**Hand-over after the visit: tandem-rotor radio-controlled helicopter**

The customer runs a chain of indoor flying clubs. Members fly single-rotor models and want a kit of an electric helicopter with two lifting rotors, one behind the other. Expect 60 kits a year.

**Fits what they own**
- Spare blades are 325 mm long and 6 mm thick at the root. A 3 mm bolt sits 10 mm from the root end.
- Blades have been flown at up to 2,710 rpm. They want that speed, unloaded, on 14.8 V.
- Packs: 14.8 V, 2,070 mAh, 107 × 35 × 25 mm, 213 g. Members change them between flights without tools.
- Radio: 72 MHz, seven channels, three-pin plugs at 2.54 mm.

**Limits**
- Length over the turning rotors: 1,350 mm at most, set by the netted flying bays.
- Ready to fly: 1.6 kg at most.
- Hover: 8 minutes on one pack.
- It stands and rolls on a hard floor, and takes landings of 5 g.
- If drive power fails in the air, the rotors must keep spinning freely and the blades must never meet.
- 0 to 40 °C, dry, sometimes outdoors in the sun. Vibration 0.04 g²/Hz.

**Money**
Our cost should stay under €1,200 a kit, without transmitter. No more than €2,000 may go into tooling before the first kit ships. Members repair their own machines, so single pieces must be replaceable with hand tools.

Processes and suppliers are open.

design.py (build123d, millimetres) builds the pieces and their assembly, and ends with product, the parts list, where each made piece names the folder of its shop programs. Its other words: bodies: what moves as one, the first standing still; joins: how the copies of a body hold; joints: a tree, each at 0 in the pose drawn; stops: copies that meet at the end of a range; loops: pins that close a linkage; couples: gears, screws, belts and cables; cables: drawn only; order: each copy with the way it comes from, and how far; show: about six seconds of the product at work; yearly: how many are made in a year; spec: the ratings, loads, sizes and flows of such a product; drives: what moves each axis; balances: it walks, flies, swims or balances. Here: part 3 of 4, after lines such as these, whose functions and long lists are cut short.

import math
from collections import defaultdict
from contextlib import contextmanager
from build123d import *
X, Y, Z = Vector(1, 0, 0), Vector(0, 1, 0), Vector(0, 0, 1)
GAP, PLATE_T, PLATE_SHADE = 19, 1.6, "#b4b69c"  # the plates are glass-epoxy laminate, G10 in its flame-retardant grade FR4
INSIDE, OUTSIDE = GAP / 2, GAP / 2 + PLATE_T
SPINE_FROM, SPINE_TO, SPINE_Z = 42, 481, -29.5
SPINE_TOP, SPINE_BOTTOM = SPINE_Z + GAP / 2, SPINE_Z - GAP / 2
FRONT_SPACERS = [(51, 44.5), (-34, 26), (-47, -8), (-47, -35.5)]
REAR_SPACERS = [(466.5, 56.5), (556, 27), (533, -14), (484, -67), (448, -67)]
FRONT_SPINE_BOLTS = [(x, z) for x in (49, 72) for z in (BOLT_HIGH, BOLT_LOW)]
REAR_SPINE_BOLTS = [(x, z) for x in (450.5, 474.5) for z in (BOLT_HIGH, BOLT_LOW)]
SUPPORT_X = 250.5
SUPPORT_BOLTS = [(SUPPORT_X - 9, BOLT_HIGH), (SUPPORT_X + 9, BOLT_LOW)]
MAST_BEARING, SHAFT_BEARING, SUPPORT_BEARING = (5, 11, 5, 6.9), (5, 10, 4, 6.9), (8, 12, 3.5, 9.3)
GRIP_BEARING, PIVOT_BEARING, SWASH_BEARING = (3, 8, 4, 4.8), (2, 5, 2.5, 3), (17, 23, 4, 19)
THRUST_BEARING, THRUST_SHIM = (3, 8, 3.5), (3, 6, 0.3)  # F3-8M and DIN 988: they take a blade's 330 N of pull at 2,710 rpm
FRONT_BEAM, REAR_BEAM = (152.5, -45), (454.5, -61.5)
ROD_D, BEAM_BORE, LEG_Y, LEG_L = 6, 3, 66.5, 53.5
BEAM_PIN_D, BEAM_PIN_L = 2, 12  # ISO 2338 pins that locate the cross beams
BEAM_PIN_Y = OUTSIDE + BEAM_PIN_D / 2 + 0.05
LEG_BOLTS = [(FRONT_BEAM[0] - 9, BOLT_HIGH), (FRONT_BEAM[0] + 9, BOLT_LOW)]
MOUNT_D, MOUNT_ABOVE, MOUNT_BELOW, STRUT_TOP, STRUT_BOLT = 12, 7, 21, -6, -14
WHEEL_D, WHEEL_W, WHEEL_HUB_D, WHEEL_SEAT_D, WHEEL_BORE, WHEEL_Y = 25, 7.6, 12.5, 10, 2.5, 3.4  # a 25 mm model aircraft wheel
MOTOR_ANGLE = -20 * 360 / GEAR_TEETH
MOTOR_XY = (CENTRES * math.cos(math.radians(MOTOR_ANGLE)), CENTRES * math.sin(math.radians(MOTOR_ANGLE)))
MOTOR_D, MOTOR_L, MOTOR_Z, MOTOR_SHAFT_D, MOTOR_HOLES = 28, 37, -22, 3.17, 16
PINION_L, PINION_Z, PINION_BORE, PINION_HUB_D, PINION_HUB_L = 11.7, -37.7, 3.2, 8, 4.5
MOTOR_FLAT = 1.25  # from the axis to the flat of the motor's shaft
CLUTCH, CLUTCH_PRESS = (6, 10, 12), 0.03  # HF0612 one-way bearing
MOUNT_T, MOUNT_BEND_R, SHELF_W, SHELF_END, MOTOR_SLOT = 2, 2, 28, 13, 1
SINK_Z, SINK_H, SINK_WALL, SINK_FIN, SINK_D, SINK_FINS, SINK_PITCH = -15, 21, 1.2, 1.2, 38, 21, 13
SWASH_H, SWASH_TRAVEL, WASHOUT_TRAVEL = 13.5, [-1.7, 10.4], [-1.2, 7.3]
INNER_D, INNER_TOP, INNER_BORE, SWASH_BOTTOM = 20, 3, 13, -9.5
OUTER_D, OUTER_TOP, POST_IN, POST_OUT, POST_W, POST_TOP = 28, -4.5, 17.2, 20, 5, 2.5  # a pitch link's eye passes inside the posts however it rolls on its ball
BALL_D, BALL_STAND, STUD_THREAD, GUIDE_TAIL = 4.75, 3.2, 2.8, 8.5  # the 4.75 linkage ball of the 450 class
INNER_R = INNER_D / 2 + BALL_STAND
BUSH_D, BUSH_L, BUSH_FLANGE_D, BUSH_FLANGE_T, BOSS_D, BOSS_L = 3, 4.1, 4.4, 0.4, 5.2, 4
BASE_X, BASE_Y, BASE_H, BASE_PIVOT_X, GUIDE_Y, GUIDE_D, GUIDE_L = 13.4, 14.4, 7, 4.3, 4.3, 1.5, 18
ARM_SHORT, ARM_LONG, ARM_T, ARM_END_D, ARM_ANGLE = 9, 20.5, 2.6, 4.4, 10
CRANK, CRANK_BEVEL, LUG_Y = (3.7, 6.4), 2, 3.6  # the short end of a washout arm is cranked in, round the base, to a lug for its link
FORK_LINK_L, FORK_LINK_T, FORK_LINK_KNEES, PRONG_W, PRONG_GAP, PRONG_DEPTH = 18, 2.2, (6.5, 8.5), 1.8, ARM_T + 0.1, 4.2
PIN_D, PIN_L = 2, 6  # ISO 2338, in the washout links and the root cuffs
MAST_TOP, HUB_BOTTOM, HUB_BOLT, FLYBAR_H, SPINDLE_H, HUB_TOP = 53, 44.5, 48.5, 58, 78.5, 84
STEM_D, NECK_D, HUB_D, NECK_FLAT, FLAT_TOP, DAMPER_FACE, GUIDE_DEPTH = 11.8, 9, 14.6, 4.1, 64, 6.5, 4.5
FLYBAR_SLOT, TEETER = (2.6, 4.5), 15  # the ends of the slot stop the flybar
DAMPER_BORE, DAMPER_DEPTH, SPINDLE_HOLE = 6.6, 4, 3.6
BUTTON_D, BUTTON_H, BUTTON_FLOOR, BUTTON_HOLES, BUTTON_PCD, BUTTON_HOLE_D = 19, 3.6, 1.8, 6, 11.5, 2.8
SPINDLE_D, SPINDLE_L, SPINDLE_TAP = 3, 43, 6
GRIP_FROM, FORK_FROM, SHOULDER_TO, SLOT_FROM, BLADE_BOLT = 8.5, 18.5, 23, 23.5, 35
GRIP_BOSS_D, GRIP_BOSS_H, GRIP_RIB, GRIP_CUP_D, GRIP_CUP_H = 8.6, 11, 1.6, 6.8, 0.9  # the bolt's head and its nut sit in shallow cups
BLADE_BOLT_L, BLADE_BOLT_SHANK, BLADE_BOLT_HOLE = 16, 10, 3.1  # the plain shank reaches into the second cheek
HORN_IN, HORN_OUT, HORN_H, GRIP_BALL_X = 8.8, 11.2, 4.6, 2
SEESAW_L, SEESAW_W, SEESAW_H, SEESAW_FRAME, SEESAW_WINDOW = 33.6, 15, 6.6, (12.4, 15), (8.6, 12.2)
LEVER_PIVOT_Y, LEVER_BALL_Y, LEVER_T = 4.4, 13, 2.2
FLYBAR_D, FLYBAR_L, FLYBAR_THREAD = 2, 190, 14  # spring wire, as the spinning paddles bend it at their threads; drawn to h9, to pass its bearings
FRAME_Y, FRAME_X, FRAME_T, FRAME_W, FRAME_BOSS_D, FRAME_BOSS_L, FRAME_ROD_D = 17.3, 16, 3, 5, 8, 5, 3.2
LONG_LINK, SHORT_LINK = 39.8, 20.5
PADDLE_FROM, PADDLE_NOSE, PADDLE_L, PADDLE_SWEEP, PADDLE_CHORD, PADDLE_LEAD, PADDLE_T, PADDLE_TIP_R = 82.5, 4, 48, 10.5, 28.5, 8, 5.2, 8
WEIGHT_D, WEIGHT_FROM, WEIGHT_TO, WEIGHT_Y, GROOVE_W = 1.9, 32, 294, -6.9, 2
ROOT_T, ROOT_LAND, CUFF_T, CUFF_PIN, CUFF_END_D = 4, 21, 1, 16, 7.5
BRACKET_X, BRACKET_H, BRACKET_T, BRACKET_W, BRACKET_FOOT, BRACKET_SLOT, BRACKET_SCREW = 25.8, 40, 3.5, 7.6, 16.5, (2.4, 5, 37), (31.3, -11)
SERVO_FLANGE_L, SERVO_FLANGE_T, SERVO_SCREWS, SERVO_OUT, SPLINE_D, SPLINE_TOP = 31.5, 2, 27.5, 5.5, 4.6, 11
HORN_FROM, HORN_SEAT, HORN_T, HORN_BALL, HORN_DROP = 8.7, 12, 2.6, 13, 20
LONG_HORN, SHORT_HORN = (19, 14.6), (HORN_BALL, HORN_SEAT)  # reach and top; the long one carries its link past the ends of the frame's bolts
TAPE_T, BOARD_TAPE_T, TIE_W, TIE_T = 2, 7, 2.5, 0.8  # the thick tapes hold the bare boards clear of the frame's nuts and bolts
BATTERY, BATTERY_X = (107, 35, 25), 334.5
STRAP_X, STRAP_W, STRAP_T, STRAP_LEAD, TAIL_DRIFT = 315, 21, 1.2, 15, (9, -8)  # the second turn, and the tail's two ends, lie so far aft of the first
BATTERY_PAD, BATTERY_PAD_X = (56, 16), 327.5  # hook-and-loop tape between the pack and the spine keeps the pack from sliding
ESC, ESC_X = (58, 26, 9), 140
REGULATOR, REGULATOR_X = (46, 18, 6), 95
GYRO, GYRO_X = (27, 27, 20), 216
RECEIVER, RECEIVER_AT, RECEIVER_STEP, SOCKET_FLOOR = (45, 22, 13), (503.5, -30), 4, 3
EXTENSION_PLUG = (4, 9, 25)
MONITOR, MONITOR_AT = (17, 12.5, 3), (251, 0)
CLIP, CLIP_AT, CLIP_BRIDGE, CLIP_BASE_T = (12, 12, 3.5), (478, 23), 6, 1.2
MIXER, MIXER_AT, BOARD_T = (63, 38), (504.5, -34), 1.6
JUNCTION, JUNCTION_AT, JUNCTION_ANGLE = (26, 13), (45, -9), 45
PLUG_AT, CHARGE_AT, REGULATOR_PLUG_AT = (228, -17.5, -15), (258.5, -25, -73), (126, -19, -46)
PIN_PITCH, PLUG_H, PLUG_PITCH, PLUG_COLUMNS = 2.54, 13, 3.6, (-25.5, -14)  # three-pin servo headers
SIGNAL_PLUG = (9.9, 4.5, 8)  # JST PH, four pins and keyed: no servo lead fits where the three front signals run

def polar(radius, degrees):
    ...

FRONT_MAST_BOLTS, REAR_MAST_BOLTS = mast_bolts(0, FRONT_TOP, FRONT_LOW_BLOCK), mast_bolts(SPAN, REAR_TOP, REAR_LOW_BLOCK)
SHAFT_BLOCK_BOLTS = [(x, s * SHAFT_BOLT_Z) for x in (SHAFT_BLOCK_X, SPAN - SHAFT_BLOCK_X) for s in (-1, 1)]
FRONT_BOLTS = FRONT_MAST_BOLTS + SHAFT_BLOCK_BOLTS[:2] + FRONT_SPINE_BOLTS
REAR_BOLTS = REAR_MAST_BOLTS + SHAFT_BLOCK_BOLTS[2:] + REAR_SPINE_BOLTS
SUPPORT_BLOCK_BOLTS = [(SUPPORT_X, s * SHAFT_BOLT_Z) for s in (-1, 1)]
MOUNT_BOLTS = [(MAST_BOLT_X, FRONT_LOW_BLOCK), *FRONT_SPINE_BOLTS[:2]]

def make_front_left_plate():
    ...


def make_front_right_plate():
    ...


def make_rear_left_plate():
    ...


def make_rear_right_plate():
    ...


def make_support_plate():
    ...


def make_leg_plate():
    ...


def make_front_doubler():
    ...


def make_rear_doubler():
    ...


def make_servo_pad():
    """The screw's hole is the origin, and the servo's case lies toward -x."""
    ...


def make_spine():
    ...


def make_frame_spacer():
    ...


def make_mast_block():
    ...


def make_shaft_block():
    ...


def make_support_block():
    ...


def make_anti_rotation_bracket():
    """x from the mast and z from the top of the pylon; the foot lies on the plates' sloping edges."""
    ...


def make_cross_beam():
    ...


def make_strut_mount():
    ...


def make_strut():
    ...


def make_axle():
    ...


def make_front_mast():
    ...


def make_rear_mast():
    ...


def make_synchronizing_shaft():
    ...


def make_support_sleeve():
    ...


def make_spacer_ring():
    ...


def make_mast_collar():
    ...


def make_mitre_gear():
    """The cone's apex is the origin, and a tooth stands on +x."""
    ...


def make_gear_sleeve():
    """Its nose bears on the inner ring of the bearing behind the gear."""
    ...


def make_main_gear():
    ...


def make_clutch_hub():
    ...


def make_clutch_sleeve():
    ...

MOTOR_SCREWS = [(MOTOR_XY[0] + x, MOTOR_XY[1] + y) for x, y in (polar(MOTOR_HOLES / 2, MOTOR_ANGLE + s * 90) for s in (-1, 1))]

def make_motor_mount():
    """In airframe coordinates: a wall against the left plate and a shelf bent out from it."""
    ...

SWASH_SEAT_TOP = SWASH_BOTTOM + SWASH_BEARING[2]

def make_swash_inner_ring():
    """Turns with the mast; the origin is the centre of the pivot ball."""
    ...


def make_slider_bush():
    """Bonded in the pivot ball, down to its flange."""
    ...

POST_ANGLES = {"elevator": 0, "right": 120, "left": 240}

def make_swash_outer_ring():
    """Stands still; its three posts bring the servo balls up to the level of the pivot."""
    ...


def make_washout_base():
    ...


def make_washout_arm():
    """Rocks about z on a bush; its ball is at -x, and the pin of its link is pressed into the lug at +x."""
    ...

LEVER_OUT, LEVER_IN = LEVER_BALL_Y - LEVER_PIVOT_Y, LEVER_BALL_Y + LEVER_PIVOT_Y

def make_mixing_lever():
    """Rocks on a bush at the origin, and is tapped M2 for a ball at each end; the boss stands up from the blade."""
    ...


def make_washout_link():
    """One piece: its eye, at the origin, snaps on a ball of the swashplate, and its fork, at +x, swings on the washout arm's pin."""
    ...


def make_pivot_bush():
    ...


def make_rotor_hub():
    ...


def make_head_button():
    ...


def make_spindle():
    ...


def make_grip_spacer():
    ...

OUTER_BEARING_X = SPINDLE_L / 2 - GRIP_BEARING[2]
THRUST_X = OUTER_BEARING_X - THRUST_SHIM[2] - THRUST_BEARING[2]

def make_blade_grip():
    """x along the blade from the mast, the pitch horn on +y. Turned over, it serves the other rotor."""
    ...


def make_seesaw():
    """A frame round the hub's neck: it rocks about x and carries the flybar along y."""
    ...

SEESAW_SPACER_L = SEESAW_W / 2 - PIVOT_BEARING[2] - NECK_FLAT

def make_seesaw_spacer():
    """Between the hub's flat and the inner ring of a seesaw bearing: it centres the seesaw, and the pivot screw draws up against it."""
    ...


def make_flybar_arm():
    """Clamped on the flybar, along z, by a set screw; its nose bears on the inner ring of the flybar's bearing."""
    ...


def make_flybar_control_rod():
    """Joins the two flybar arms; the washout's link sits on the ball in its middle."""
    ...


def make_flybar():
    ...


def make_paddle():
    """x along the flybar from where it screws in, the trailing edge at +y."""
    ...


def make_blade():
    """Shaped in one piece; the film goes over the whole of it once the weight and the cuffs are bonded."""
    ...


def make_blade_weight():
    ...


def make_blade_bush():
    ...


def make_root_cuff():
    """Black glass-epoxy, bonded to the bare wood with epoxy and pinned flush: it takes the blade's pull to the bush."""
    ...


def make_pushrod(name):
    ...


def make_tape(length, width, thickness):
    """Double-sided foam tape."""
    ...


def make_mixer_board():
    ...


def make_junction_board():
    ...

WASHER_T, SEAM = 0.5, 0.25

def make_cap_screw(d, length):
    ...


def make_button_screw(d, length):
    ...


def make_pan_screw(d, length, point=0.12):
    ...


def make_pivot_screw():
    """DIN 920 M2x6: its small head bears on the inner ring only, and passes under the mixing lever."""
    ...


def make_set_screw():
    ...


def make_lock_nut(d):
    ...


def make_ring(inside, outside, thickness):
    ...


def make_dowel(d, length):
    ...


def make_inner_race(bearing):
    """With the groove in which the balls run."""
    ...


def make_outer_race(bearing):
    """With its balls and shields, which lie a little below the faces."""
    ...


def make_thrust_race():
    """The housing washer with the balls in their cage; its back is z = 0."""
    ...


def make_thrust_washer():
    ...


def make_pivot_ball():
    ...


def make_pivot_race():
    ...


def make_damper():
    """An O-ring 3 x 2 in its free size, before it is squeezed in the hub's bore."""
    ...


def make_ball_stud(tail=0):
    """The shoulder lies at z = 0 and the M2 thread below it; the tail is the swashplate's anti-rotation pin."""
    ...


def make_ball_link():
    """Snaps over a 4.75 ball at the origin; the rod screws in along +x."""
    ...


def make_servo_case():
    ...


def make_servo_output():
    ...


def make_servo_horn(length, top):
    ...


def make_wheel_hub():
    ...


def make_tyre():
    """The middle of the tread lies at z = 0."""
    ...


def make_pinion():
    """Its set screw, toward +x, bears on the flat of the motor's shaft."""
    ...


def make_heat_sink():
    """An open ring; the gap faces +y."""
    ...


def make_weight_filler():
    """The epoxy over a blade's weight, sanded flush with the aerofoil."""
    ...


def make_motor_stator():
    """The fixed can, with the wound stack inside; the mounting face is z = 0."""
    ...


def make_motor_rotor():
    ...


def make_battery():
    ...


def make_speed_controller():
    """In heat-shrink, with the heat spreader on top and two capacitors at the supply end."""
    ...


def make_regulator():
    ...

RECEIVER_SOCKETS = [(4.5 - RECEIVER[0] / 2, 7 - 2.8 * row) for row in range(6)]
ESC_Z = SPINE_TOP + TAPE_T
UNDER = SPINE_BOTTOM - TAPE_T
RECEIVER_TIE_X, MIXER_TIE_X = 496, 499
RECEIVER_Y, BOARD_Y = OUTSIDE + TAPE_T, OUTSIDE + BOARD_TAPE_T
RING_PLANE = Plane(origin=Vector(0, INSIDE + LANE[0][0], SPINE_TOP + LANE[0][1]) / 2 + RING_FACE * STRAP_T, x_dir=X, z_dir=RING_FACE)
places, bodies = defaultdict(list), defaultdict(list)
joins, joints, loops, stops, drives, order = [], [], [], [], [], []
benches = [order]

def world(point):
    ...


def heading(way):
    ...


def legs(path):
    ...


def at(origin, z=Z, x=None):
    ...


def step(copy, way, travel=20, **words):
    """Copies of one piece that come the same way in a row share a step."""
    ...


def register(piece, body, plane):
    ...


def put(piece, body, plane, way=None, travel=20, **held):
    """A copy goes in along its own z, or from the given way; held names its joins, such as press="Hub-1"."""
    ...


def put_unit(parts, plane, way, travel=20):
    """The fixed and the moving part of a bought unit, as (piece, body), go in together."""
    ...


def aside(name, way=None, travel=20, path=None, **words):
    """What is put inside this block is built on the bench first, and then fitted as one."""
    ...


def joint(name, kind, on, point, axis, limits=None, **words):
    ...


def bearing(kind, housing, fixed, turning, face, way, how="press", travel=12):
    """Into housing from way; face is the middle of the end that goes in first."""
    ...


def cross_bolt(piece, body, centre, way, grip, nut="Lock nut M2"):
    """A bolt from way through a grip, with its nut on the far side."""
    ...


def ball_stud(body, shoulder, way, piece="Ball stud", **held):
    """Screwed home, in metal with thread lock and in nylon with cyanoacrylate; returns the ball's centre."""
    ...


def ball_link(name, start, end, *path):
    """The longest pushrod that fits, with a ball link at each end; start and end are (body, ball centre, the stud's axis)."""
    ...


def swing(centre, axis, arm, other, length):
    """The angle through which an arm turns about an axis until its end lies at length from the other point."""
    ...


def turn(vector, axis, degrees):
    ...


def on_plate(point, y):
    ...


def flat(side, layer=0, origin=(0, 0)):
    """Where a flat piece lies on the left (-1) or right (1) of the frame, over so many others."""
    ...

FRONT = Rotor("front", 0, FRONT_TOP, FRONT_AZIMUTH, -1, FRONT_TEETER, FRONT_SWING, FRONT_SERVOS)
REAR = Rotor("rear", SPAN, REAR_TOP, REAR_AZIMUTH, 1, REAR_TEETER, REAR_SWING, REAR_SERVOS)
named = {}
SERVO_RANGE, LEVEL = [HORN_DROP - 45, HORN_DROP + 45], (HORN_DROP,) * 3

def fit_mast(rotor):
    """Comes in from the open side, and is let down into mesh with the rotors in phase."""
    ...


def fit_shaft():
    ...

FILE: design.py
def fit_servo(rotor, which):
    centre, way, side, outward = rotor.servos[which]
    name, axis = f"{rotor.name} {which} servo", Y * (side if outward else -side)
    flange = on_plate(centre, side * (OUTSIDE + (0 if outward else SERVO_FLANGE_T)))
    shaft = flange + way * SERVO_OUT
    fixed, moving = register("Servo case", "frame", at(flange, axis, way)), register("Servo output", name, at(shaft, axis, way))
    benches[-1].append({"put": [fixed, moving], "from": heading(Y * side), "travel": 25})
    for s in (-1, 1):
        put("Tapping screw", "frame", at(on_plate(centre, side * (OUTSIDE + SERVO_FLANGE_T)) + way * s * SERVO_SCREWS / 2, Y * side))
    raising = -Y if outward else Y
    arm = turn(X if outward else -X, raising, -HORN_DROP)
    joint(name, "hinge", "frame", shaft, raising, SERVO_RANGE)
    with aside("horn", axis, 10 if outward else 4):
        horn = put("Servo horn" if outward else "Short servo horn", name, at(shaft, axis, arm), press=moving)
        stud_axis, face = (-axis, LONG_HORN[1] - HORN_T) if outward else (axis, SHORT_HORN[1])
        rotor.balls[which] = (name, ball_stud(name, shaft + arm * HORN_BALL + axis * face, stud_axis, glue=horn), stud_axis)
        if outward:  # the link is snapped on behind the horn first, and its upper eye takes the swashplate's ball as the horn goes home
            ball_link(f"{rotor.name} {which} link", rotor.balls[which], rotor.balls[which, "swashplate"], stud_axis * 8)
    put("Horn screw", name, at(shaft + axis * HORN_SEAT, axis), travel=8)
    # An HS-56 stalls at 0.12 N m on 4.8 V and bears a third of that for good; a head's links ask about 0.02 N m of it in hover.
    drives.append({"joint": name, "by": [fixed, moving], "rated": 0.04, "peak": 0.12, "speed": 430})


def fit_side(side):
    """The plates of one side. Each left one is pinned to the spine by its bolts at once, and the right ones slide onto those bolts."""
    way, hand = Y * side, "right" if side > 0 else "left"
    pin = fit_bolts if side < 0 else lambda bolts: None
    for rotor, bolts in ((FRONT, FRONT_SPINE_BOLTS), (REAR, REAR_SPINE_BOLTS)):
        with aside("side plate", way, 40):
            plate = put(f"{rotor.name.capitalize()} {hand} plate", "frame", flat(side), way)
            for centre, along, on, _ in rotor.servos.values():
                for end in (along, -along) * (on == side):
                    put("Servo pad", "frame", at(on_plate(centre, side * INSIDE) + end * SERVO_SCREWS / 2, -way, end), travel=5, glue=plate)
            if rotor.servos["elevator"][2] == side:
                fit_servo(rotor, "elevator")
            if rotor is REAR:
                put("Rear doubler", "frame", flat(side, 1, REAR_BEAM), way, glue=plate)
        pin([point for point in bolts if point not in MOUNT_BOLTS])
    named[f"{hand} support plate"] = put("Support plate", "frame", flat(side, 0, (SUPPORT_X, 0)), way)
    pin(SUPPORT_BOLTS)
    with aside("leg plate", way):
        leg = put("Leg plate", "frame", flat(side, 0, FRONT_BEAM), way)
        put("Front doubler", "frame", flat(side, 1, FRONT_BEAM), way, glue=leg)
    pin(LEG_BOLTS)
    for point in FRONT_SPACERS + REAR_SPACERS:
        if side < 0:
            put("Frame spacer", "frame", at(on_plate(point, INSIDE), -Y), Y)
        doubled = point == REAR_SPACERS[-1]
        put(f"Pan screw M2x{8 if doubled else 5}, thread lock", "frame", at(on_plate(point, side * (OUTSIDE + PLATE_T * doubled)), way))


def fit_frame():
    put("Spine", "frame", at(Z * SPINE_Z))
    fit_side(-1)
    fit_shaft()
    fit_bolts(SHAFT_BLOCK_BOLTS + SUPPORT_BLOCK_BOLTS)
    for rotor, bolts in ((FRONT, FRONT_MAST_BOLTS), (REAR, REAR_MAST_BOLTS)):
        fit_mast(rotor)
        fit_bolts([point for point in bolts if point not in MOUNT_BOLTS])
    fit_side(1)
    # The nuts are tightened with the spine on parallels on a flat table and both masts against a square.
    fit_nuts([point for point in FRONT_BOLTS + LEG_BOLTS + SUPPORT_BOLTS + SUPPORT_BLOCK_BOLTS + REAR_BOLTS if point not in MOUNT_BOLTS])
    fit_motor()
    fit_bolts(MOUNT_BOLTS)
    fit_nuts(MOUNT_BOLTS)


def fit_bolts(bolts):
    """Through the frame from the left; each stands four pitches or more out of its lock nut."""
    for point in bolts:
        head = OUTSIDE + MOUNT_T * (point in MOUNT_BOLTS) + PLATE_T * (point == LEG_BOLTS[1])
        put(f"Button screw M2.5x{30 if head > OUTSIDE else 28}", "frame", at(on_plate(point, -head), -Y), travel=32)


def fit_nuts(bolts):
    for point in bolts:
        put("Lock nut M2.5", "frame", at(on_plate(point, OUTSIDE + PLATE_T * (point == LEG_BOLTS[1])), Y), travel=8)


def fit_motor():
    seat, outward = Vector(*MOTOR_XY, MOTOR_Z), Vector(*polar(1, MOTOR_ANGLE))
    with aside("motor", outward, 40):
        put("Motor mount", "frame", at((0, 0, 0)))
        stator, rotor = put_unit([("Motor stator", "frame"), ("Motor rotor", "motor")], at(seat, Z, outward), Z)
        for x, y in MOTOR_SCREWS:
            put("Washer M3", "frame", at((x, y, MOTOR_Z - MOUNT_T), -Z))
        for x, y in MOTOR_SCREWS:
            put("Motor screw, thread lock", "frame", at((x, y, MOTOR_Z - MOUNT_T - WASHER_T), -Z))
        put("Pinion", "motor", at((*MOTOR_XY, PINION_Z), Z, outward), -Z)
        put("Set screw, thread lock", "motor", at(Vector(*MOTOR_XY, PINION_Z + PINION_HUB_L / 2) + outward * (MOTOR_FLAT + 3), outward), travel=5)
    joint("motor", "hinge", "frame", seat, Z)
    # 2500 rpm/V at 14.8 V through 150:11; 3.8 mN m an ampere at 17 A for good and 35 A at most; hover takes 14 A
    drives.append({"joint": FRONT.body, "by": [stator, rotor], "rated": 0.8, "peak": 1.6, "speed": 16260})


def fit_landing_gear():
    for name, beam in (("front", FRONT_BEAM), ("rear", REAR_BEAM)):
        tube = put("Cross beam", "frame", at(on_plate(beam, 0), Y), travel=90)
        for side, hand in ((-1, "left"), (1, "right")):
            put("Beam pin", "frame", at(on_plate(beam, side * BEAM_PIN_Y) - X * BEAM_PIN_L / 2, X), press=tube)
            top, wheels = on_plate(beam, side * LEG_Y), f"{name} {hand} wheels"
            centre = top - Z * LEG_L
            put("Strut mount", "frame", at(top), Y * side)
            cross_bolt("Cap screw M2x16", "frame", top, -X, MOUNT_D)
            put("Strut", "frame", at(top), -Z)
            cross_bolt("Cap screw M2x16", "frame", top + Z * STRUT_BOLT, -X, MOUNT_D)
            axle = put("Axle", wheels, at(centre, Y))
            for way in (Y, -Y):
                hub = register("Wheel hub", wheels, at(centre + way * WHEEL_Y, way))
                tyre = register("Tyre", wheels, at(centre + way * (WHEEL_Y + WHEEL_W / 2), way))
                benches[-1].append({"put": [hub, tyre], "from": heading(way), "travel": 12})
                joins.append([hub, axle, "press"])
            joint(wheels, "hinge", "frame", centre, Y)


def fit_swashplate(rotor):
    name, centre = rotor.name, rotor.height(SWASH_H)
    slider, inner, outer = f"{name} collective", f"{name} swashplate", f"{name} swashplate outer ring"
    with aside(inner, Z, 50):
        ring = put("Swash outer ring", outer, at(centre))
        race = bearing("Swashplate bearing", ring, outer, inner, centre + Z * SWASH_SEAT_TOP, -Z, "glue")
        with aside("inner ring", Z):
            ring = put("Swash inner ring", inner, at(centre, Z, rotor.x), glue=race)
            for way in (rotor.x, -rotor.x, rotor.y, -rotor.y):
                ball_stud(inner, centre + way * INNER_D / 2, way)
        race, ball = put_unit([("Pivot race", inner), ("Pivot ball", slider)], at(centre), Z)
        joins.append([race, ring, "glue"])
        put("Slider bush", slider, at(centre), glue=ball)
        for which, angle in POST_ANGLES.items():
            way = turn(X, Z, angle)
            rotor.balls[which, "swashplate"] = (outer, ball_stud(outer, centre + way * POST_OUT, way, "Ball stud" if angle else "Guide ball stud"), way)
    joint(slider, "slide", rotor.body, centre, Z, SWASH_TRAVEL)
    joint(inner, "ball", slider, centre, Z)
    joint(outer, "hinge", inner, centre, Z)
    ball_link(f"{name} elevator link", rotor.balls["elevator"], rotor.balls["elevator", "swashplate"], X * 11, Z * 80)
    loops.append({"between": ["frame", outer], "at": world(centre + X * (BRACKET_X + BRACKET_T / 2)), "axis": heading(X), "type": "slot", "along": heading(Z)})
    step(register("Anti-rotation bracket", "frame", at(rotor.top)), None, path=legs([X * 8, Z * 40]))
    for side in (-1, 1):
        put("Tapping screw", "frame", at(rotor.top + on_plate(BRACKET_SCREW, side * OUTSIDE), Y * side))


@contextmanager
def fit_pivot(piece, body, carrier, face, way, along, boss_first, screw="Pan screw M2x8, thread lock"):
    """A lever on its bush and screw, against a face of the carrier."""
    gap = (BUSH_L - BOSS_L) / 2
    with aside("lever", way, 6):
        lever = put(piece, body, at(face + way * (gap + BOSS_L), -way, along) if boss_first else at(face + way * gap, way, along))
        put("Pivot bush", carrier, at(face + way * (BUSH_L + BUSH_FLANGE_T), -way), way, 6)
        yield lever
    put(screw, carrier, at(face + way * (BUSH_L + BUSH_FLANGE_T), way), travel=11)
    joint(body, "hinge", carrier, face, way)

def fit_washout(rotor):
    base, swash = f"{rotor.name} washout", rotor.height(SWASH_H)
    run, rise = polar(ARM_SHORT, ARM_ANGLE)
    centre = swash + Z * (rise + math.sqrt(FORK_LINK_L ** 2 - (BASE_PIVOT_X + run - INNER_R) ** 2))
    joint(base, "slide", rotor.body, centre, Z, WASHOUT_TRAVEL)
    with aside(base, Z, 30):
        put("Washout base", base, at(centre, rotor.x.cross(rotor.y), rotor.x))
        for k, s in enumerate((1, -1), 1):
            x, y, arm, link = rotor.x * s, rotor.y * s, f"{base} arm {k}", f"{base} link {k}"
            along, face = (x * run - Z * rise).normalized(), centre + x * BASE_PIVOT_X + y * BASE_Y / 2
            knuckle, ball = centre + x * BASE_PIVOT_X + along * ARM_SHORT, swash + x * INNER_R
            up = (knuckle - ball).normalized()
            with fit_pivot("Washout arm", arm, base, face, y, along, False, "Pan screw M2x10") as lever:
                rotor.balls[k] = (arm, ball_stud(arm, face + y * 0.05 - along * ARM_LONG, -y), y)
                put("Washout link", link, at(ball, up.cross(y), up), -up, 8)
                put("Link pin", arm, at(knuckle + y * (LUG_Y - PIN_L / 2), y), travel=12, press=lever)
            joint(link, "hinge", arm, knuckle + y * LUG_Y, y)
            loops.append({"between": [link, f"{rotor.name} swashplate"], "at": world(ball), "axis": heading(x), "type": "ball"})


def fit_head(rotor):
    name, body = rotor.name, rotor.body
    seesaw, flybar = f"{name} seesaw", f"{name} flybar"
    pivot, spindle = rotor.height(FLYBAR_H), rotor.height(SPINDLE_H)
    tilted = turn(rotor.y, rotor.x, -rotor.teeter * rotor.hand)
    up = rotor.x.cross(tilted) * rotor.hand
    joint(seesaw, "hinge", body, pivot, rotor.x, limits := [s * TEETER + rotor.teeter * rotor.hand for s in (-1, 1)])
    joint(flybar, "hinge", seesaw, pivot, tilted)
    links, grips = [], []
    with aside(f"{name} head", Z, 30):
        hub = put("Rotor hub", body, at(rotor.top, Z, rotor.x))
        with aside(seesaw, -Z, 25, turn={"at": world(pivot), "axis": heading(rotor.x), "angle": rotor.teeter * rotor.hand}):
            frame = put("Seesaw", seesaw, at(pivot, rotor.x.cross(tilted), rotor.x))
            for way in (tilted, -tilted):
                bearing("Pivot bearing", frame, seesaw, flybar, pivot + way * (SEESAW_L / 2 - PIVOT_BEARING[2]), way)
        for way in (rotor.x, -rotor.x):
            put("Seesaw spacer", body, at(pivot + way * NECK_FLAT, way), travel=8)
            bearing("Pivot bearing", frame, seesaw, body, pivot + way * (NECK_FLAT + SEESAW_SPACER_L), way)
            put("Seesaw screw, thread lock", body, at(pivot + way * SEESAW_W / 2, way), travel=8)
        for s in (1, -1):
            put("Guide pin", body, at(rotor.height(HUB_BOTTOM + GUIDE_DEPTH) + rotor.y * s * GUIDE_Y, -Z), glue=hub)
        put("Head button", body, at(rotor.height(HUB_TOP), Z, rotor.x))
        put("Pan screw M2x5, thread lock", body, at(rotor.height(HUB_TOP + BUTTON_FLOOR)))
        put("Spindle", body, at(spindle, rotor.x), travel=30)
        for k, s in enumerate((1, -1), 1):
            x, y, bar = rotor.x * s, rotor.y * s, tilted * s
            lever, grip = f"{name} mixing lever {k}", f"{name} blade pitch {k}"
            # The swashplate's height and the seesaw's tilt set the lever, and the lever sets the grip.
            face, swash_ball = pivot + x * SEESAW_W / 2 + bar * LEVER_PIVOT_Y, rotor.height(SWASH_H) - y * INNER_R
            blade_face = face + x * ((BUSH_L + BOSS_L) / 2 - LEVER_T)
            along = turn(bar, x, swing(blade_face - x * BALL_STAND, x, -bar * LEVER_IN, swash_ball, LONG_LINK))
            with fit_pivot("Mixing lever", lever, seesaw, face, x, along, True):
                inlet, outlet = (ball_stud(lever, blade_face + along * reach, -x) for reach in (-LEVER_IN, LEVER_OUT))
            trailing = turn(y, x, swing(spindle + x * GRIP_BALL_X, x, y * (HORN_OUT + BALL_STAND), outlet, SHORT_LINK))
            place = at(spindle, x.cross(trailing), x)
            for depth in (DAMPER_DEPTH - 1, 1):
                put("Damper", body, at(spindle + x * (DAMPER_FACE - depth), x))
                benches[-1][-1]["travel"] += depth
            put("Grip spacer", body, at(spindle + x * DAMPER_FACE, x))
            with aside(grip, x, 25):
                holder = put("Blade grip", grip, place)
                bearing("Grip bearing", holder, grip, body, spindle + x * (GRIP_FROM + GRIP_BEARING[2]), -x)
                put_unit([("Thrust bearing race", grip), ("Thrust bearing washer", body)], at(spindle + x * THRUST_X, x), x, 30)
                put("Thrust shim", body, at(spindle + x * (THRUST_X + THRUST_BEARING[2]), x), travel=30)
                bearing("Grip bearing", holder, grip, body, spindle + x * OUTER_BEARING_X, x, "glue", 30)
                horn = ball_stud(grip, spindle + x * GRIP_BALL_X + trailing * HORN_OUT, trailing)
            put("Washer M2", body, at(spindle + x * SPINDLE_L / 2, x), travel=25)
            put("Spindle screw, thread lock", body, at(spindle + x * (SPINDLE_L / 2 + 0.3), x), travel=30)
            joint(grip, "hinge", body, spindle, x)
            grips.append((grip, x, trailing))
            links += [(f"{name} pitch link {k}", (f"{name} swashplate", swash_ball, -y), (lever, inlet, x), -y * 15),
                      (f"{name} grip link {k}", (lever, outlet, x), (grip, horn, trailing), y * 15)]
    cross_bolt("Cap screw M2x12", body, rotor.height(HUB_BOLT), rotor.x, 2 * NECK_FLAT)
    rod = put("Flybar", flybar, at(pivot, tilted), travel=130)
    stops.extend({"joint": seesaw, "at": limit, "between": [rod, hub]} for limit in limits)
    # The control frame goes on in two halves, each an arm with one rod. A link's eye is threaded over the rod's free end on the bench,
    # and its other eye snaps onto the washout arm's ball as the half slides home along the flybar.
    for k, s in enumerate((1, -1), 1):
        bar, ball = -tilted * s, pivot - rotor.x * s * FRAME_X
        with aside("control frame half", bar, 100):
            put("Flybar arm", flybar, at(pivot + bar * FRAME_Y, bar, up.cross(bar)))
            put("Flybar control rod", flybar, at(ball, tilted), -bar, 10)
            put("Pan screw M2x8, thread lock", flybar, at(ball + bar * (FRAME_Y + FRAME_T), bar))
            ball_link(f"{name} flybar link {k}", rotor.balls[k], (flybar, ball, -bar), -bar * 25)
        put("Set screw, thread lock", flybar, at(pivot + bar * (FRAME_Y + FRAME_BOSS_L / 2) + up * (FLYBAR_D / 2 + 3), up), travel=5)
    for s in (1, -1):
        bar = tilted * s
        put("Pan screw M2x8, thread lock", flybar, at(pivot - rotor.x * s * FRAME_X + bar * (FRAME_Y + FRAME_T), bar))
        # a drop of cyanoacrylate in its thread keeps the paddle's setting
        put("Paddle", flybar, at(pivot + bar * PADDLE_FROM, bar.cross(-rotor.x * s), bar), bar, 25, glue=rod)
    for link in links:
        ball_link(*link)
    for grip, x, trailing in grips:
        fit_blade(rotor, grip, spindle + x * BLADE_BOLT, x, x.cross(trailing))


def fit_blade(rotor, grip, root, x, normal):
    above = normal * rotor.hand
    span = turn(x, above, rotor.swung)
    place = at(root, normal, span)
    with aside("blade", x, 25):
        blade = put("Blade", grip, place)
        put("Blade weight", grip, at(place.from_local_coords(((WEIGHT_FROM + WEIGHT_TO) / 2, WEIGHT_Y)), span), normal, glue=blade)
        step(filler := register("Weight filler", grip, place), None, in_place="poured")
        joins.append([filler, blade, "glue"])
        put("Blade bush", grip, place, glue=blade)
        for way in (above, -above):
            put("Root cuff", grip, at(root + way * ROOT_T / 2, way, span), glue=blade)
        put("Cuff pin", grip, at(root + span * CUFF_PIN - above * PIN_L / 2, above), glue=blade)
    cross_bolt("Blade bolt", grip, root, normal, GRIP_BOSS_H, "Lock nut M3")  # the front grips lie turned over, with their nuts on top


# Connectors in board coordinates: the mixer's x points forward, and both boards face right.
MIXER_PLUGS = {**{name: (PLUG_COLUMNS[0], row * PLUG_PITCH) for name, row in (("rear left", 4), ("rear right", 3), ("rear elevator", 2), ("roll", -1), ("collective", -2), ("pitch", -3), ("yaw", -4))},
               **{name: (PLUG_COLUMNS[1], row * PLUG_PITCH) for name, row in (("front", 4), ("receiver supply", -3), ("supply", -4))}}
JUNCTION_PLUGS = {name: (row * PLUG_PITCH, 0) for name, row in (("left", 2.5), ("right", 1.5), ("elevator", 0.5), ("signals", -2.6), ("supply", -1.25))}
SIGNAL_PLUGS = (MIXER_PLUGS["front"], JUNCTION_PLUGS["signals"])
MIXER_PLANE = at(on_plate(MIXER_AT, BOARD_Y), Y, -X)
JUNCTION_PLANE = at(on_plate(JUNCTION_AT, BOARD_Y), Y, turn(-X, Y, -JUNCTION_ANGLE))
RECEIVER_PLANE = at(on_plate(RECEIVER_AT, -RECEIVER_Y), -Y)
EXTENSIONS = {"from the yaw gyro": at((237, 13, -49), X, Y), "from the pitch gyro": at((265, 24, -43), (1, -0.15, 0.5), Y), "to the pitch gyro": at((262.5, -16.5, -38), (1, 0, 0.2), Y)}
MONITOR_PLUG_AT = (MONITOR_AT[0] - MONITOR[0] / 2 - 3, MONITOR_AT[1])
TAPES = {"Long tape": (44, 16, TAPE_T), "Square tape": (24, 18, TAPE_T), "Small tape": (14, 10, TAPE_T),
         "Long thick tape": (44, 16, BOARD_TAPE_T), "Small thick tape": (14, 9, BOARD_TAPE_T)}

# Ties that gather loose leads, each at its place and along its bundle.
REAR_TIES = [at((494, 21, 13), (0.6, 0.15, -0.75), Y), at((502, 24, 2), (0.5, 0.3, -0.8), Y)]
FRONT_TIES = [at((-44.5, 15, 20), (-0.3, 0.4, -1), Y), at((-7, 21, -16.5), X, Y), at((13, 21, -16.5), X, Y)]
RECEIVER_BUNDLE = at((453, -20, -31), (-1, 0.3, 0.15), -Y)
LEAD_TIES, BUNDLES = {"Lead tie": REAR_TIES + FRONT_TIES, "Bundle tie": [RECEIVER_BUNDLE]}, {"Lead tie": 4.8, "Bundle tie": 6.8}


def stick(piece, tape, host, point, way, x=X):
    """A unit on double-sided foam tape."""
    pad = put(tape, "frame", at(point, way, x), travel=3, glue=host)
    return put(piece, "frame", at(Vector(point) + way * TAPES[tape][2], way, x), travel=2, glue=pad)


def tie(piece, x, *held):
    step(copy := register(piece, "frame", at(X * x)), None, in_place="tied")
    joins.extend([copy, other, "tie"] for other in held)


def fit_electrics():
    spine = "Spine-1"
    controller = stick("Speed controller", "Long tape", spine, (ESC_X, 0, SPINE_TOP), Z)
    regulator = stick("Regulator", "Square tape", spine, (REGULATOR_X, 0, SPINE_BOTTOM), -Z)
    # A gyro senses about the normal of its base: the one under the spine yaw, the one on its side pitch.
    stick("Gyro", "Square tape", spine, (GYRO_X, 0, SPINE_BOTTOM), -Z)
    stick("Gyro", "Square tape", spine, (GYRO_X, INSIDE, SPINE_Z + 4), Y, -X)
    stick("Ferrite ring", "Small tape", spine, (183, -INSIDE, SPINE_Z - 3), -Y)
    receiver = stick("Receiver", "Long tape", "Rear left plate-1", on_plate(RECEIVER_AT, -OUTSIDE), -Y)
    for point in RECEIVER_SOCKETS:
        put("Receiver plug", "frame", at(RECEIVER_PLANE.from_local_coords((*point, SOCKET_FLOOR)), -Y), travel=8, press=receiver)
    monitor = stick("Battery monitor", "Small thick tape", named["right support plate"], on_plate(MONITOR_AT, OUTSIDE), Y, -X)
    put("Monitor plug", "frame", at(on_plate(MONITOR_PLUG_AT, BOARD_Y + BOARD_T), Y), solder=monitor)
    for board, tape, host, plane, plugs, across in (("Mixer board", "Long thick tape", "Rear right plate-1", MIXER_PLANE, MIXER_PLUGS, MIXER_PLANE.x_dir),
                                                    ("Junction board", "Small thick tape", "Front right plate-1", JUNCTION_PLANE, JUNCTION_PLUGS, JUNCTION_PLANE.y_dir)):
        pad = put(tape, "frame", at(plane.origin - Y * TAPES[tape][2], Y, plane.x_dir), glue=host)
        with aside(board, Y):
            copy = put(board, "frame", plane, glue=pad)
            for point in sorted(plugs.values(), key=SIGNAL_PLUGS.count):
                piece = "Signal connector" if point in SIGNAL_PLUGS else "Servo connector"
                put(piece, "frame", at(plane.from_local_coords((*point, BOARD_T)), Y, across), solder=copy)
    clip = put("Cable clip", "frame", at(on_plate(CLIP_AT, OUTSIDE), Y), glue="Rear right plate-1")
    tie("Clip tie", CLIP_AT[0], clip)
    for piece, planes in LEAD_TIES.items():
        for plane in planes:
            step(register(piece, "frame", plane), None, in_place="tied")
    for x in (200, 297, 358, 421):
        tie("Spine tie", x, spine)
    for x in (131, 167.5):
        tie("Controller tie", x, spine, controller)
    tie("Regulator tie", REGULATOR_X + 1, spine, regulator)
    tie("Receiver tie", RECEIVER_TIE_X, "Rear left plate-1", receiver)
    tie("Mixer tie", MIXER_TIE_X, "Rear right plate-1", "Mixer board-1")
    put("Hook tape", "frame", at((BATTERY_PAD_X, 0, SPINE_BOTTOM), -Z), glue=spine)
    with aside("battery", -Z):
        battery = put("Battery", "frame", at((BATTERY_X, 0, UNDER), -Z))
        put("Loop tape", "frame", at((BATTERY_PAD_X, 0, UNDER)), glue=battery)
    put("Power plug", "frame", at(PLUG_AT, X, Y), -Y)
    put("Power plug", "frame", at(CHARGE_AT, -Z), -Y)
    put("Regulator plug", "frame", at(REGULATOR_PLUG_AT, X, Y), -Y)
    for plane in EXTENSIONS.values():
        put("Extension plug", "frame", plane, Y * plane.origin.Y)
    put("Strap ring", "frame", RING_PLANE.moved(Pos(STRAP_X, 0, 0)), travel=8)  # it is held here while its strap is drawn round and through it
    tie("Battery strap", STRAP_X, spine, battery)


fit_frame()
put("Heat sink", "frame", at((*MOTOR_XY, SINK_Z)), travel=35, clamp="Motor stator-1")
fit_landing_gear()
for each in (FRONT, REAR):
    fit_swashplate(each)
    fit_servo(each, "left")
    fit_servo(each, "right")
    fit_washout(each)
    fit_head(each)
fit_electrics()


# ======================================================================== Cables
def tangents(spots):
    runs = [(b - a).normalized() for a, b in zip(spots, spots[1:])]
    return [(a + b).normalized() for a, b in zip(runs[:1] + runs, runs + runs[-1:])]


def lead(d, colour, *points):
    """One core, fixed to the frame."""
    spots = [Vector(p) for p in points]
    return {"d": d, "finish": f"{colour} rubber", "through": [["frame", world(p), heading(w)] for p, w in zip(spots, tangents(spots))]}


def cores(colours, *points):
    """A thin lead of two to four cores that lie side by side."""
    spots, d = [Vector(p) for p in points], 1.1 if len(colours) == 2 else 0.95
    side, offsets = Vector(0.3, 0.5, 0.8), []
    for way in tangents(spots):
        side = (side - way * side.dot(way)).normalized()
        offsets.append([turn(side, way, 360 * k / len(colours)) * (0.56 if len(colours) < 4 else 0.68) for k in range(len(colours))])
    return [lead(d, colour, *(spot + ring[k] for spot, ring in zip(spots, offsets))) for k, colour in enumerate(colours)]


def plug(plane, point):
    """The last two points of a lead that ends in a connector on a board."""
    top = SIGNAL_PLUG[2] if point in SIGNAL_PLUGS else PLUG_H
    return [plane.from_local_coords((*point, BOARD_T + height)) for height in (PLUG_H + 4, top)]


def mixer(name):
    return plug(MIXER_PLANE, MIXER_PLUGS[name])


def junction(name):
    return plug(JUNCTION_PLANE, JUNCTION_PLUGS[name])


def lane(side, row, column, *stations):
    """Points along the spine, in one of the places that the ties leave on each side."""
    return [(x, side * (12.7 + 2.2 * column), SPINE_Z + 1.15 - 2.3 * row) for x in stations]


def through(tie, k, radius=1.25, count=3):
    """The two points at which the k-th lead of a bundle enters and leaves a tie."""
    return [tie.from_local_coords((*polar(radius, 360 * k / count), z)) for z in (-1.5, 1.5)]


def clipped(k):
    """Out of the gear window at its upper edge, pulled tight to the clip and back: 6 mm or more from the gears and their bolts."""
    (x, z), y = CLIP_AT, OUTSIDE + CLIP[2] + 1.2 + 2.2 * k
    edge_x, edge_z = 496.6 - 1.6 * k, 18.1 - 1.65 * k
    return [(edge_x - 1.5, 6.5, edge_z + 4), (edge_x, 10.3, edge_z), (edge_x - 3.5, y - 1.5, edge_z + 3.5 + k), (x + 4, y, z + 1.15), (x - 3, y, z + 1.15), (x - 9, y, z + 3.2),
            (x - 12.4, y, z), (x - 9, y, z - 3.2), (x - 3, y, z - 1.15), (x + 4, y, z - 1.15), (x + 11, y + 3, z - 4.5), *through(REAR_TIES[0], 1 - k), *through(REAR_TIES[1], 1 - k)]


def receiver(row):
    x, y = RECEIVER_SOCKETS[row]
    return [RECEIVER_PLANE.from_local_coords((x - ahead, y, SOCKET_FLOOR + PLUG_H + lift)) for ahead, lift in ((14, 1), (6, 5.5), (0.6, 3), (0, 0))]


def into(name):
    """The last two points of a lead that ends in the front of an extension plug."""
    return [EXTENSIONS[name].from_local_coords((0, 0, z)) for z in (-3, 0)]


def out_of(name):
    return [EXTENSIONS[name].from_local_coords((0, 0, EXTENSION_PLUG[2] + z)) for z in (0, 3)]


def bundled(k):
    return through(RECEIVER_BUNDLE, k, 2.25, 6)


def crossing(k):
    """Over the spine ahead of the last tie, from the receiver's side to the mixer's."""
    x, top = 380 - 4 * k, SPINE_TOP + 1.4
    return [*bundled(3 + k), (440, -17, -31 + 2 * k), *lane(-1, 1 - k, -1, 425, 418), (x + 30, -12.2, top - 2), (x + 22, -7, top + 0.5), (x + 6, 3, top + 0.5), (x, 11, top - 0.5), (x + 4, 13, -26),
            *lane(1, 1 - k, -1, 396, 402, 418, 425), (440, 18, -31 + 2 * k), (454, 23, -38 + 2 * k), (476, 27 + k, -56)]


RED, BLACK, BLUE, ORANGE, YELLOW = "#e8322a", "black", "#5b8fe0", "#f2762e", "#f5b83a"
SUPPLY, SERVO, EXTENSION = (RED, BLACK), (YELLOW, RED, BLACK), (ORANGE, "#e8501e", "#7a3b1e")
ESC_FRONT, ESC_REAR, ESC_MID = ESC_X - ESC[0] / 2, ESC_X + ESC[0] / 2 + 9, ESC_Z + ESC[2] / 2
BATTERY_FRONT, BATTERY_MID = BATTERY_X - BATTERY[0] / 2, UNDER - BATTERY[2] / 2
REGULATOR_FRONT, REGULATOR_MID = REGULATOR_X - REGULATOR[0] / 2, UNDER - REGULATOR[2] / 2
MOTOR_TOP = MOTOR_Z + MOTOR_L

# Rails. 14.8 V, 35 A: battery -> red plug (the only switch) -> speed controller -> three phases -> motor; a branch feeds the regulator, and the
# balance lead the battery monitor. 5 V, 3.5 A: regulator -> mixer board (rear servos, gyros, receiver) and junction board (front servos), 0.5 A a servo.
# Signals: receiver -> speed controller (throttle); receiver -> mixer (roll, collective); receiver -> two gyros -> mixer
# (pitch, yaw); mixer -> three rear servos; mixer -> a keyed lead of three signals and ground -> junction board -> three front servos.
# Each servo reads its own potentiometer; the motor runs sensorless; nothing has a brake.
# The motor stops on throttle hold, on loss of signal, or when the plug is pulled.
# As on any such model the pack has no fuse; the controller's cut-off and the monitor guard it against deep discharge.
cables = [
    *[lead(3, colour, (21 + k, -35 + 3.2 * k, MOTOR_TOP), (25 + k, -38 + 3.4 * k, MOTOR_TOP + 6 + k), (38, -42 + 3.6 * k, 22 + k), (62, -35 + 3.6 * k, 9 + k),
           (86, -19 + 3.6 * k, -5 + k), (102, -9 + 4 * k, ESC_MID + 1), (ESC_FRONT, -7 + 4 * k, ESC_MID)) for k, colour in enumerate((BLUE, RED, BLACK))],
    *[lead(3, colour, (ESC_REAR, y, ESC_MID), (192, y - 1, ESC_MID), (208, y - 4, ESC_MID + 1), (220, y - 10, ESC_MID - 1), (PLUG_AT[0], PLUG_AT[1] + 0.4 * y + 1, PLUG_AT[2]))
      for colour, y in ((RED, -7), (BLACK, 2))],
    *[lead(3, colour, (BATTERY_FRONT, -6 + 4 * k, BATTERY_MID), (272, -9 + 3 * k, BATTERY_MID), (268, -24, -43 + 3 * k), (268, -24 + 3 * k, -27), (258, -18 + 3.2 * k, PLUG_AT[2]),
           (PLUG_AT[0] + 16, PLUG_AT[1] - 1.6 + 3.2 * k, PLUG_AT[2])) for k, colour in enumerate((RED, BLACK))],
    *[lead(3, colour, (BATTERY_FRONT, -13, BATTERY_MID + 3.5 * k - 2), (273, -15, BATTERY_MID + 3.5 * k - 2), (263 - 2 * k, -21, -58 + 2 * k), (CHARGE_AT[0] + 1.6 - 3.2 * k, *CHARGE_AT[1:]))
      for k, colour in enumerate((RED, BLACK))],
    *[lead(1.8, colour, (ESC_REAR, y, ESC_MID + 2), (194, y - 6, ESC_MID + 2), (207 - 2 * k, -21, -20), (200 - k, -23, -38), (180, -22, -51 + 2 * k), (158, -20, -54 + 2 * k),
           Vector(REGULATOR_PLUG_AT) + (14, 0, 2 * k - 1)) for k, (colour, y) in enumerate(((RED, -4), (BLACK, -2)))],
    *[lead(1.8, colour, Vector(REGULATOR_PLUG_AT) + (0, 0, 2 * k - 1), (112, -18, -45 + 2 * k), (100, -15, -44 + 2 * k), (88, -15, -43 + 2 * k), (74, -15, -45 + 2 * k), (64, -10, -46 + 2 * k),
           (65, -4, -45 + 2 * k), (REGULATOR_FRONT, -4, REGULATOR_MID + 2 * k - 1)) for k, colour in enumerate((RED, BLACK))],
    *cores(SUPPLY, (BATTERY_FRONT, 10, BATTERY_MID), (272, 17, -53), (260, 28, -48), (246, 34, -30), (226, 34, -10), (220, 22, -2), (MONITOR_PLUG_AT[0] - 7, BOARD_Y + 4, MONITOR_AT[1])),
    *cores(SUPPLY, (REGULATOR_FRONT, 4, REGULATOR_MID), (65, 8, -44), (66, 17, -40), (80, 17, -32), *lane(1, 0, 0, 96, 131, 167, 186), (202, 15.5, -41), (230, 15.5, -41), (262, 18, -37),
         *lane(1, 0, 0, 290, 358, 421), (446, 18, -37), (472, 22, -54), (502, 32, -58), *mixer("supply")),
    *cores(SUPPLY, (REGULATOR_FRONT, 0, REGULATOR_MID), (62, 5, -45), (58, 17, -39), (62, 30, -22), *junction("supply")),
    *cores((*EXTENSION, YELLOW), *junction("signals")[::-1], (60, 33, -20), (78, 20, -30), *lane(1, 1, 1, 96, 131, 167, 184), (202, 17.5, -42), (230, 17.5, -42), (262, 20, -39),
         *lane(1, 1, 1, 290, 358, 421), (446, 20, -42), (472, 24, -60), (510, 33, -64), (538, 39, -46), *mixer("front")),
    *cores(SERVO, (-22.5, 2, 44.5), (-25, 2, 50), (-32, 4, 48), (-40, 10, 33), *through(FRONT_TIES[0], 0), (-44, 18, 4), (-34, 20, -11), *through(FRONT_TIES[1], 0), *through(FRONT_TIES[2], 0),
           (28, 33, -19), *junction("left")),
    *cores(SERVO, (-22.5, -2, 14.5), (-23, -2, 19.5), (-30, -0.5, 19.5), (-38, 4.5, 20.5), (-44.5, 9.5, 24), *through(FRONT_TIES[0], 1), (-45, 17, 3), (-35, 19, -13), *through(FRONT_TIES[1], 1),
           *through(FRONT_TIES[2], 1), (30, 31, -18), *junction("right")),
    *cores(SERVO, (39.5, 26, 33.5), (44, 26, 31), (40, 25, 16), (24, 24, 1), (9, 24, -8), (6, 22, -14), *through(FRONT_TIES[2], 2), (30, 35, -13), *junction("elevator")),
    *cores(SERVO, (499, 2, 49), (503, 3, 47), (501, 4.5, 41), (496, 5.5, 33), *clipped(0), (510, 31, -8), (524, 39, -16), *mixer("rear left")),
    *cores(SERVO, (499, -2, 63), (504, -3, 60), (504, -2, 46), (495, 2, 36), *clipped(1), (510, 33, -12), (523, 40, -21), *mixer("rear right")),
    *cores(SERVO, (554.5, -26, 54), (561, -23, 54), (565, -10, 54), (560, 2, 54), (551, 7, 54), (546, 15, 51), (533, 21, 35), (510, 23, 22), (501, 22.5, 9), *through(REAR_TIES[1], 2),
           (511, 34, -7), (523, 42, -22), *mixer("rear elevator")),
    *cores(EXTENSION, *receiver(4)[::-1], *crossing(0), (506, 29, -64), (528, 34, -60), (537, 39, -48), *mixer("roll")),
    *cores(EXTENSION, *receiver(5)[::-1], *crossing(1), (506, 31, -64), (528, 36, -58), (536, 41, -48), *mixer("collective")),
    *cores(EXTENSION, *receiver(0)[::-1], *bundled(0), *lane(-1, 0, 0, 421, 358, 290), (274, -12.7, -27.5), (258, -16, -28), (240, -17, -30), *lane(-1, 0, 0, 205), (192, -19, -28), (183, -22, -26), (177, -17, -19),
         (ESC_X + ESC[0] / 2, -11, ESC_MID)),
    *cores(EXTENSION, *receiver(1)[::-1], *bundled(1), *lane(-1, 1, 0, 421, 358, 290), (276, -12, -34), (266, -11.5, -43), (250, -10, -47), (GYRO_X + GYRO[0] / 2, -8, UNDER - 5)),
    *cores(EXTENSION, *receiver(2)[::-1], *bundled(2), *lane(-1, 0, 1, 421, 358, 299), *out_of("to the pitch gyro")[::-1]),
    *cores(EXTENSION, *into("to the pitch gyro")[::-1], (253, -13, -41), (250, -3, -42.5), (247, 11, -42), (240, 22, -35), (GYRO_X + GYRO[0] / 2, 24, -33)),
    # from the yaw gyro under the spine
    *cores(EXTENSION, (GYRO_X + GYRO[0] / 2, 11, UNDER - 8), *into("from the yaw gyro")),
    *cores(EXTENSION, *out_of("from the yaw gyro"), (272, 13, -44), (280, 13, -35), *lane(1, 1, 0, 292, 358, 421), (446, 18, -40), (472, 22, -57), (508, 30, -61), (528, 39, -56), *mixer("yaw")),
    # from the pitch gyro on the spine's side
    *cores(EXTENSION, (GYRO_X + GYRO[0] / 2, 24, -28), (240, 25, -31), (252, 25, -43), *into("from the pitch gyro")),
    *cores(EXTENSION, *out_of("from the pitch gyro"), *lane(1, 0, 1, 295.5, 358, 421), (446, 20, -36), (472, 25, -54), (506, 34, -60), (526, 40, -54), *mixer("pitch")),
    *cores(SUPPLY, *receiver(3)[::-1], *crossing(2), (502, 35, -58), *mixer("receiver supply")),
    lead(1, RED, (RECEIVER_AT[0] + RECEIVER[0] / 2, -16, -22), (534, -14, -19), (544, -13, -10), (563, -13, 9), (586, -12, 28), (618, -12, 35), (652, -12, 35), (682, -12, 29), (705, -12, 19)),
    lead(3, "#ff5c6a", (544, -13, -10), (563, -13, 9)),
]


def copies(name, piece):
    return [place * piece for place in places[name]]


if __name__ == "__main__":
    assembly = Compound(children=[
        *copies("Front left plate", make_front_left_plate()),  # Front left plate
        *copies("Front right plate", make_front_right_plate()),  # Front right plate
        *copies("Rear left plate", make_rear_left_plate()),  # Rear left plate
        *copies("Rear right plate", make_rear_right_plate()),  # Rear right plate
        *copies("Support plate", make_support_plate()),  # Support plate
        *copies("Leg plate", make_leg_plate()),  # Leg plate
        *copies("Front doubler", make_front_doubler()),  # Front doubler
        *copies("Rear doubler", make_rear_doubler()),  # Rear doubler
        *copies("Spine", make_spine()),  # Spine
        *copies("Frame spacer", make_frame_spacer()),  # Frame spacer
        *copies("Cross beam", make_cross_beam()),  # Cross beam
        *copies("Strut", make_strut()),  # Strut
        *copies("Axle", make_axle()),  # Axle
        *copies("Support sleeve", make_support_sleeve()),  # Support sleeve
        *copies("Gear sleeve", make_gear_sleeve()),  # Gear sleeve
        *copies("Clutch hub", make_clutch_hub()),  # Clutch hub
        *copies("Mast collar", make_mast_collar()),  # Mast collar
        *copies("Grip spacer", make_grip_spacer()),  # Grip spacer
        *copies("Mast block", make_mast_block()),  # Mast block
        *copies("Shaft block", make_shaft_block()),  # Shaft block
        *copies("Support block", make_support_block()),  # Support block
        *copies("Strut mount", make_strut_mount()),  # Strut mount
        *copies("Washout base", make_washout_base()),  # Washout base
        *copies("Anti-rotation bracket", make_anti_rotation_bracket()),  # Anti-rotation bracket
        *copies("Paddle", make_paddle()),  # Paddle
        *copies("Root cuff", make_root_cuff()),  # Root cuff
        *copies("Servo pad", make_servo_pad()),  # Servo pad
        *copies("Mitre gear", make_mitre_gear()),  # Mitre gear
        *copies("Nylon mitre gear", make_mitre_gear()),  # Nylon mitre gear
        *copies("Main gear", make_main_gear()),  # Main gear
        *copies("Front mast", make_front_mast()),  # Front mast
        *copies("Rear mast", make_rear_mast()),  # Rear mast
        *copies("Spindle", make_spindle()),  # Spindle
        *copies("Spacer ring", make_spacer_ring()),  # Spacer ring
        *copies("Flybar control rod", make_flybar_control_rod()),  # Flybar control rod
        *copies("Clutch sleeve", make_clutch_sleeve()),  # Clutch sleeve
        *copies("Synchronizing shaft", make_synchronizing_shaft()),  # Synchronizing shaft
        *copies("Motor mount", make_motor_mount()),  # Motor mount
        *copies("Flybar", make_flybar()),  # Flybar
        *copies("Pivot bush", make_pivot_bush()),  # Pivot bush
        *copies("Seesaw spacer", make_seesaw_spacer()),  # Seesaw spacer
        *copies("Slider bush", make_slider_bush()),  # Slider bush
        *copies("Swash inner ring", make_swash_inner_ring()),  # Swash inner ring
        *copies("Swash outer ring", make_swash_outer_ring()),  # Swash outer ring
        *copies("Washout arm", make_washout_arm()),  # Washout arm
        *copies("Washout link", make_washout_link()),  # Washout link
        *copies("Mixing lever", make_mixing_lever()),  # Mixing lever
        *copies("Rotor hub", make_rotor_hub()),  # Rotor hub
        *copies("Head button", make_head_button()),  # Head button
        *copies("Blade grip", make_blade_grip()),  # Blade grip
        *copies("Seesaw", make_seesaw()),  # Seesaw
        *copies("Flybar arm", make_flybar_arm()),  # Flybar arm
        *copies("Blade", make_blade()),  # Blade
        *copies("Blade weight", make_blade_weight()),  # Blade weight
        *copies("Blade bush", make_blade_bush()),  # Blade bush
        *copies("Mixer board", make_mixer_board()),  # Mixer board
        *copies("Junction board", make_junction_board()),  # Junction board
        *copies("Short pushrod", make_pushrod("Short pushrod")),  # Short pushrod
        *copies("Medium pushrod", make_pushrod("Medium pushrod")),  # Medium pushrod
        *copies("Pitch pushrod", make_pushrod("Pitch pushrod")),  # Pitch pushrod
        *copies("Servo pushrod", make_pushrod("Servo pushrod")),  # Servo pushrod
        *copies("Long pushrod", make_pushrod("Long pushrod")),  # Long pushrod
        *copies("Long tape", make_tape(*TAPES["Long tape"])),  # Long tape
        *copies("Square tape", make_tape(*TAPES["Square tape"])),  # Square tape
        *copies("Small tape", make_tape(*TAPES["Small tape"])),  # Small tape
        *copies("Long thick tape", make_tape(*TAPES["Long thick tape"])),  # Long thick tape
        *copies("Small thick tape", make_tape(*TAPES["Small thick tape"])),  # Small thick tape
        *copies("Cap screw M2x12", make_cap_screw(2, 12)),  # Cap screw M2x12
        *copies("Cap screw M2x16", make_cap_screw(2, 16)),  # Cap screw M2x16
        *copies("Cap screw M2x20", make_cap_screw(2, 20)),  # Cap screw M2x20
        *copies("Button screw M2.5x28", make_button_screw(2.5, 28)),  # Button screw M2.5x28
        *copies("Button screw M2.5x30", make_button_screw(2.5, 30)),  # Button screw M2.5x30
        *copies("Blade bolt", make_cap_screw(3, BLADE_BOLT_L)),  # Blade bolt
        *copies("Spindle screw, thread lock", make_cap_screw(2, 5)),  # Spindle screw, thread lock
        *copies("Motor screw, thread lock", make_cap_screw(3, 6)),  # Motor screw, thread lock
        *copies("Pan screw M2x5, thread lock", make_pan_screw(2, 5)),  # Pan screw M2x5, thread lock
        *copies("Pan screw M2x8, thread lock", make_pan_screw(2, 8)),  # Pan screw M2x8, thread lock
        *copies("Pan screw M2x10", make_pan_screw(2, 10)),  # Pan screw M2x10
        *copies("Horn screw", make_pan_screw(2, 5)),  # Horn screw
        *copies("Seesaw screw, thread lock", make_pivot_screw()),  # Seesaw screw, thread lock
        *copies("Tapping screw", make_pan_screw(2.2, 6.5, 0.8)),  # Tapping screw
        *copies("Set screw, thread lock", make_set_screw()),  # Set screw, thread lock
        *copies("Lock nut M2", make_lock_nut(2)),  # Lock nut M2
        *copies("Lock nut M2.5", make_lock_nut(2.5)),  # Lock nut M2.5
        *copies("Lock nut M3", make_lock_nut(3)),  # Lock nut M3
        *copies("Washer M2", make_ring(2.2, 5, 0.3)),  # Washer M2
        *copies("Washer M3", make_ring(3.2, 7, WASHER_T)),  # Washer M3
        *copies("Beam pin", make_dowel(BEAM_PIN_D, BEAM_PIN_L)),  # Beam pin
        *copies("Guide pin", make_dowel(GUIDE_D, GUIDE_L)),  # Guide pin

        *copies("Link pin", make_dowel(PIN_D, PIN_L)),  # Link pin
        *copies("Cuff pin", make_dowel(PIN_D, PIN_L)),  # Cuff pin
        *copies("Damper", make_damper()),  # Damper
        *copies("Mast bearing outer ring", make_outer_race(MAST_BEARING)),  # Mast bearing outer ring
        *copies("Mast bearing inner ring", make_inner_race(MAST_BEARING)),  # Mast bearing inner ring
        *copies("Shaft bearing outer ring", make_outer_race(SHAFT_BEARING)),  # Shaft bearing outer ring
        *copies("Shaft bearing inner ring", make_inner_race(SHAFT_BEARING)),  # Shaft bearing inner ring
        *copies("Support bearing outer ring", make_outer_race(SUPPORT_BEARING)),  # Support bearing outer ring
        *copies("Support bearing inner ring", make_inner_race(SUPPORT_BEARING)),  # Support bearing inner ring
        *copies("Grip bearing outer ring", make_outer_race(GRIP_BEARING)),  # Grip bearing outer ring
        *copies("Grip bearing inner ring", make_inner_race(GRIP_BEARING)),  # Grip bearing inner ring
        *copies("Pivot bearing outer ring", make_outer_race(PIVOT_BEARING)),  # Pivot bearing outer ring
        *copies("Pivot bearing inner ring", make_inner_race(PIVOT_BEARING)),  # Pivot bearing inner ring
        *copies("Swashplate bearing outer ring", make_outer_race(SWASH_BEARING)),  # Swashplate bearing outer ring
        *copies("Swashplate bearing inner ring", make_inner_race(SWASH_BEARING)),  # Swashplate bearing inner ring
        *copies("Pivot race", make_pivot_race()),  # Pivot race
        *copies("Pivot ball", make_pivot_ball()),  # Pivot ball
        *copies("Thrust bearing race", make_thrust_race()),  # Thrust bearing race
        *copies("Thrust bearing washer", make_thrust_washer()),  # Thrust bearing washer
        *copies("Thrust shim", make_ring(*THRUST_SHIM)),  # Thrust shim
        *copies("One-way bearing", make_ring(*CLUTCH)),  # One-way bearing
        *copies("Ball stud", make_ball_stud()),  # Ball stud
        *copies("Guide ball stud", make_ball_stud(GUIDE_TAIL)),  # Guide ball stud
        *copies("Ball link", make_ball_link()),  # Ball link
        *copies("Servo case", make_servo_case()),  # Servo case
        *copies("Servo output", make_servo_output()),  # Servo output
        *copies("Servo horn", make_servo_horn(*LONG_HORN)),  # Servo horn
        *copies("Short servo horn", make_servo_horn(*SHORT_HORN)),  # Short servo horn
        *copies("Motor stator", make_motor_stator()),  # Motor stator
        *copies("Motor rotor", make_motor_rotor()),  # Motor rotor
        *copies("Pinion", make_pinion()),  # Pinion
        *copies("Heat sink", make_heat_sink()),  # Heat sink
        *copies("Wheel hub", make_wheel_hub()),  # Wheel hub
        *copies("Tyre", make_tyre()),  # Tyre
        *copies("Weight filler", make_weight_filler()),  # Weight filler
        *copies("Battery", make_battery()),  # Battery
        *copies("Speed controller", make_speed_controller()),  # Speed controller
        *copies("Regulator", make_regulator()),  # Regulator
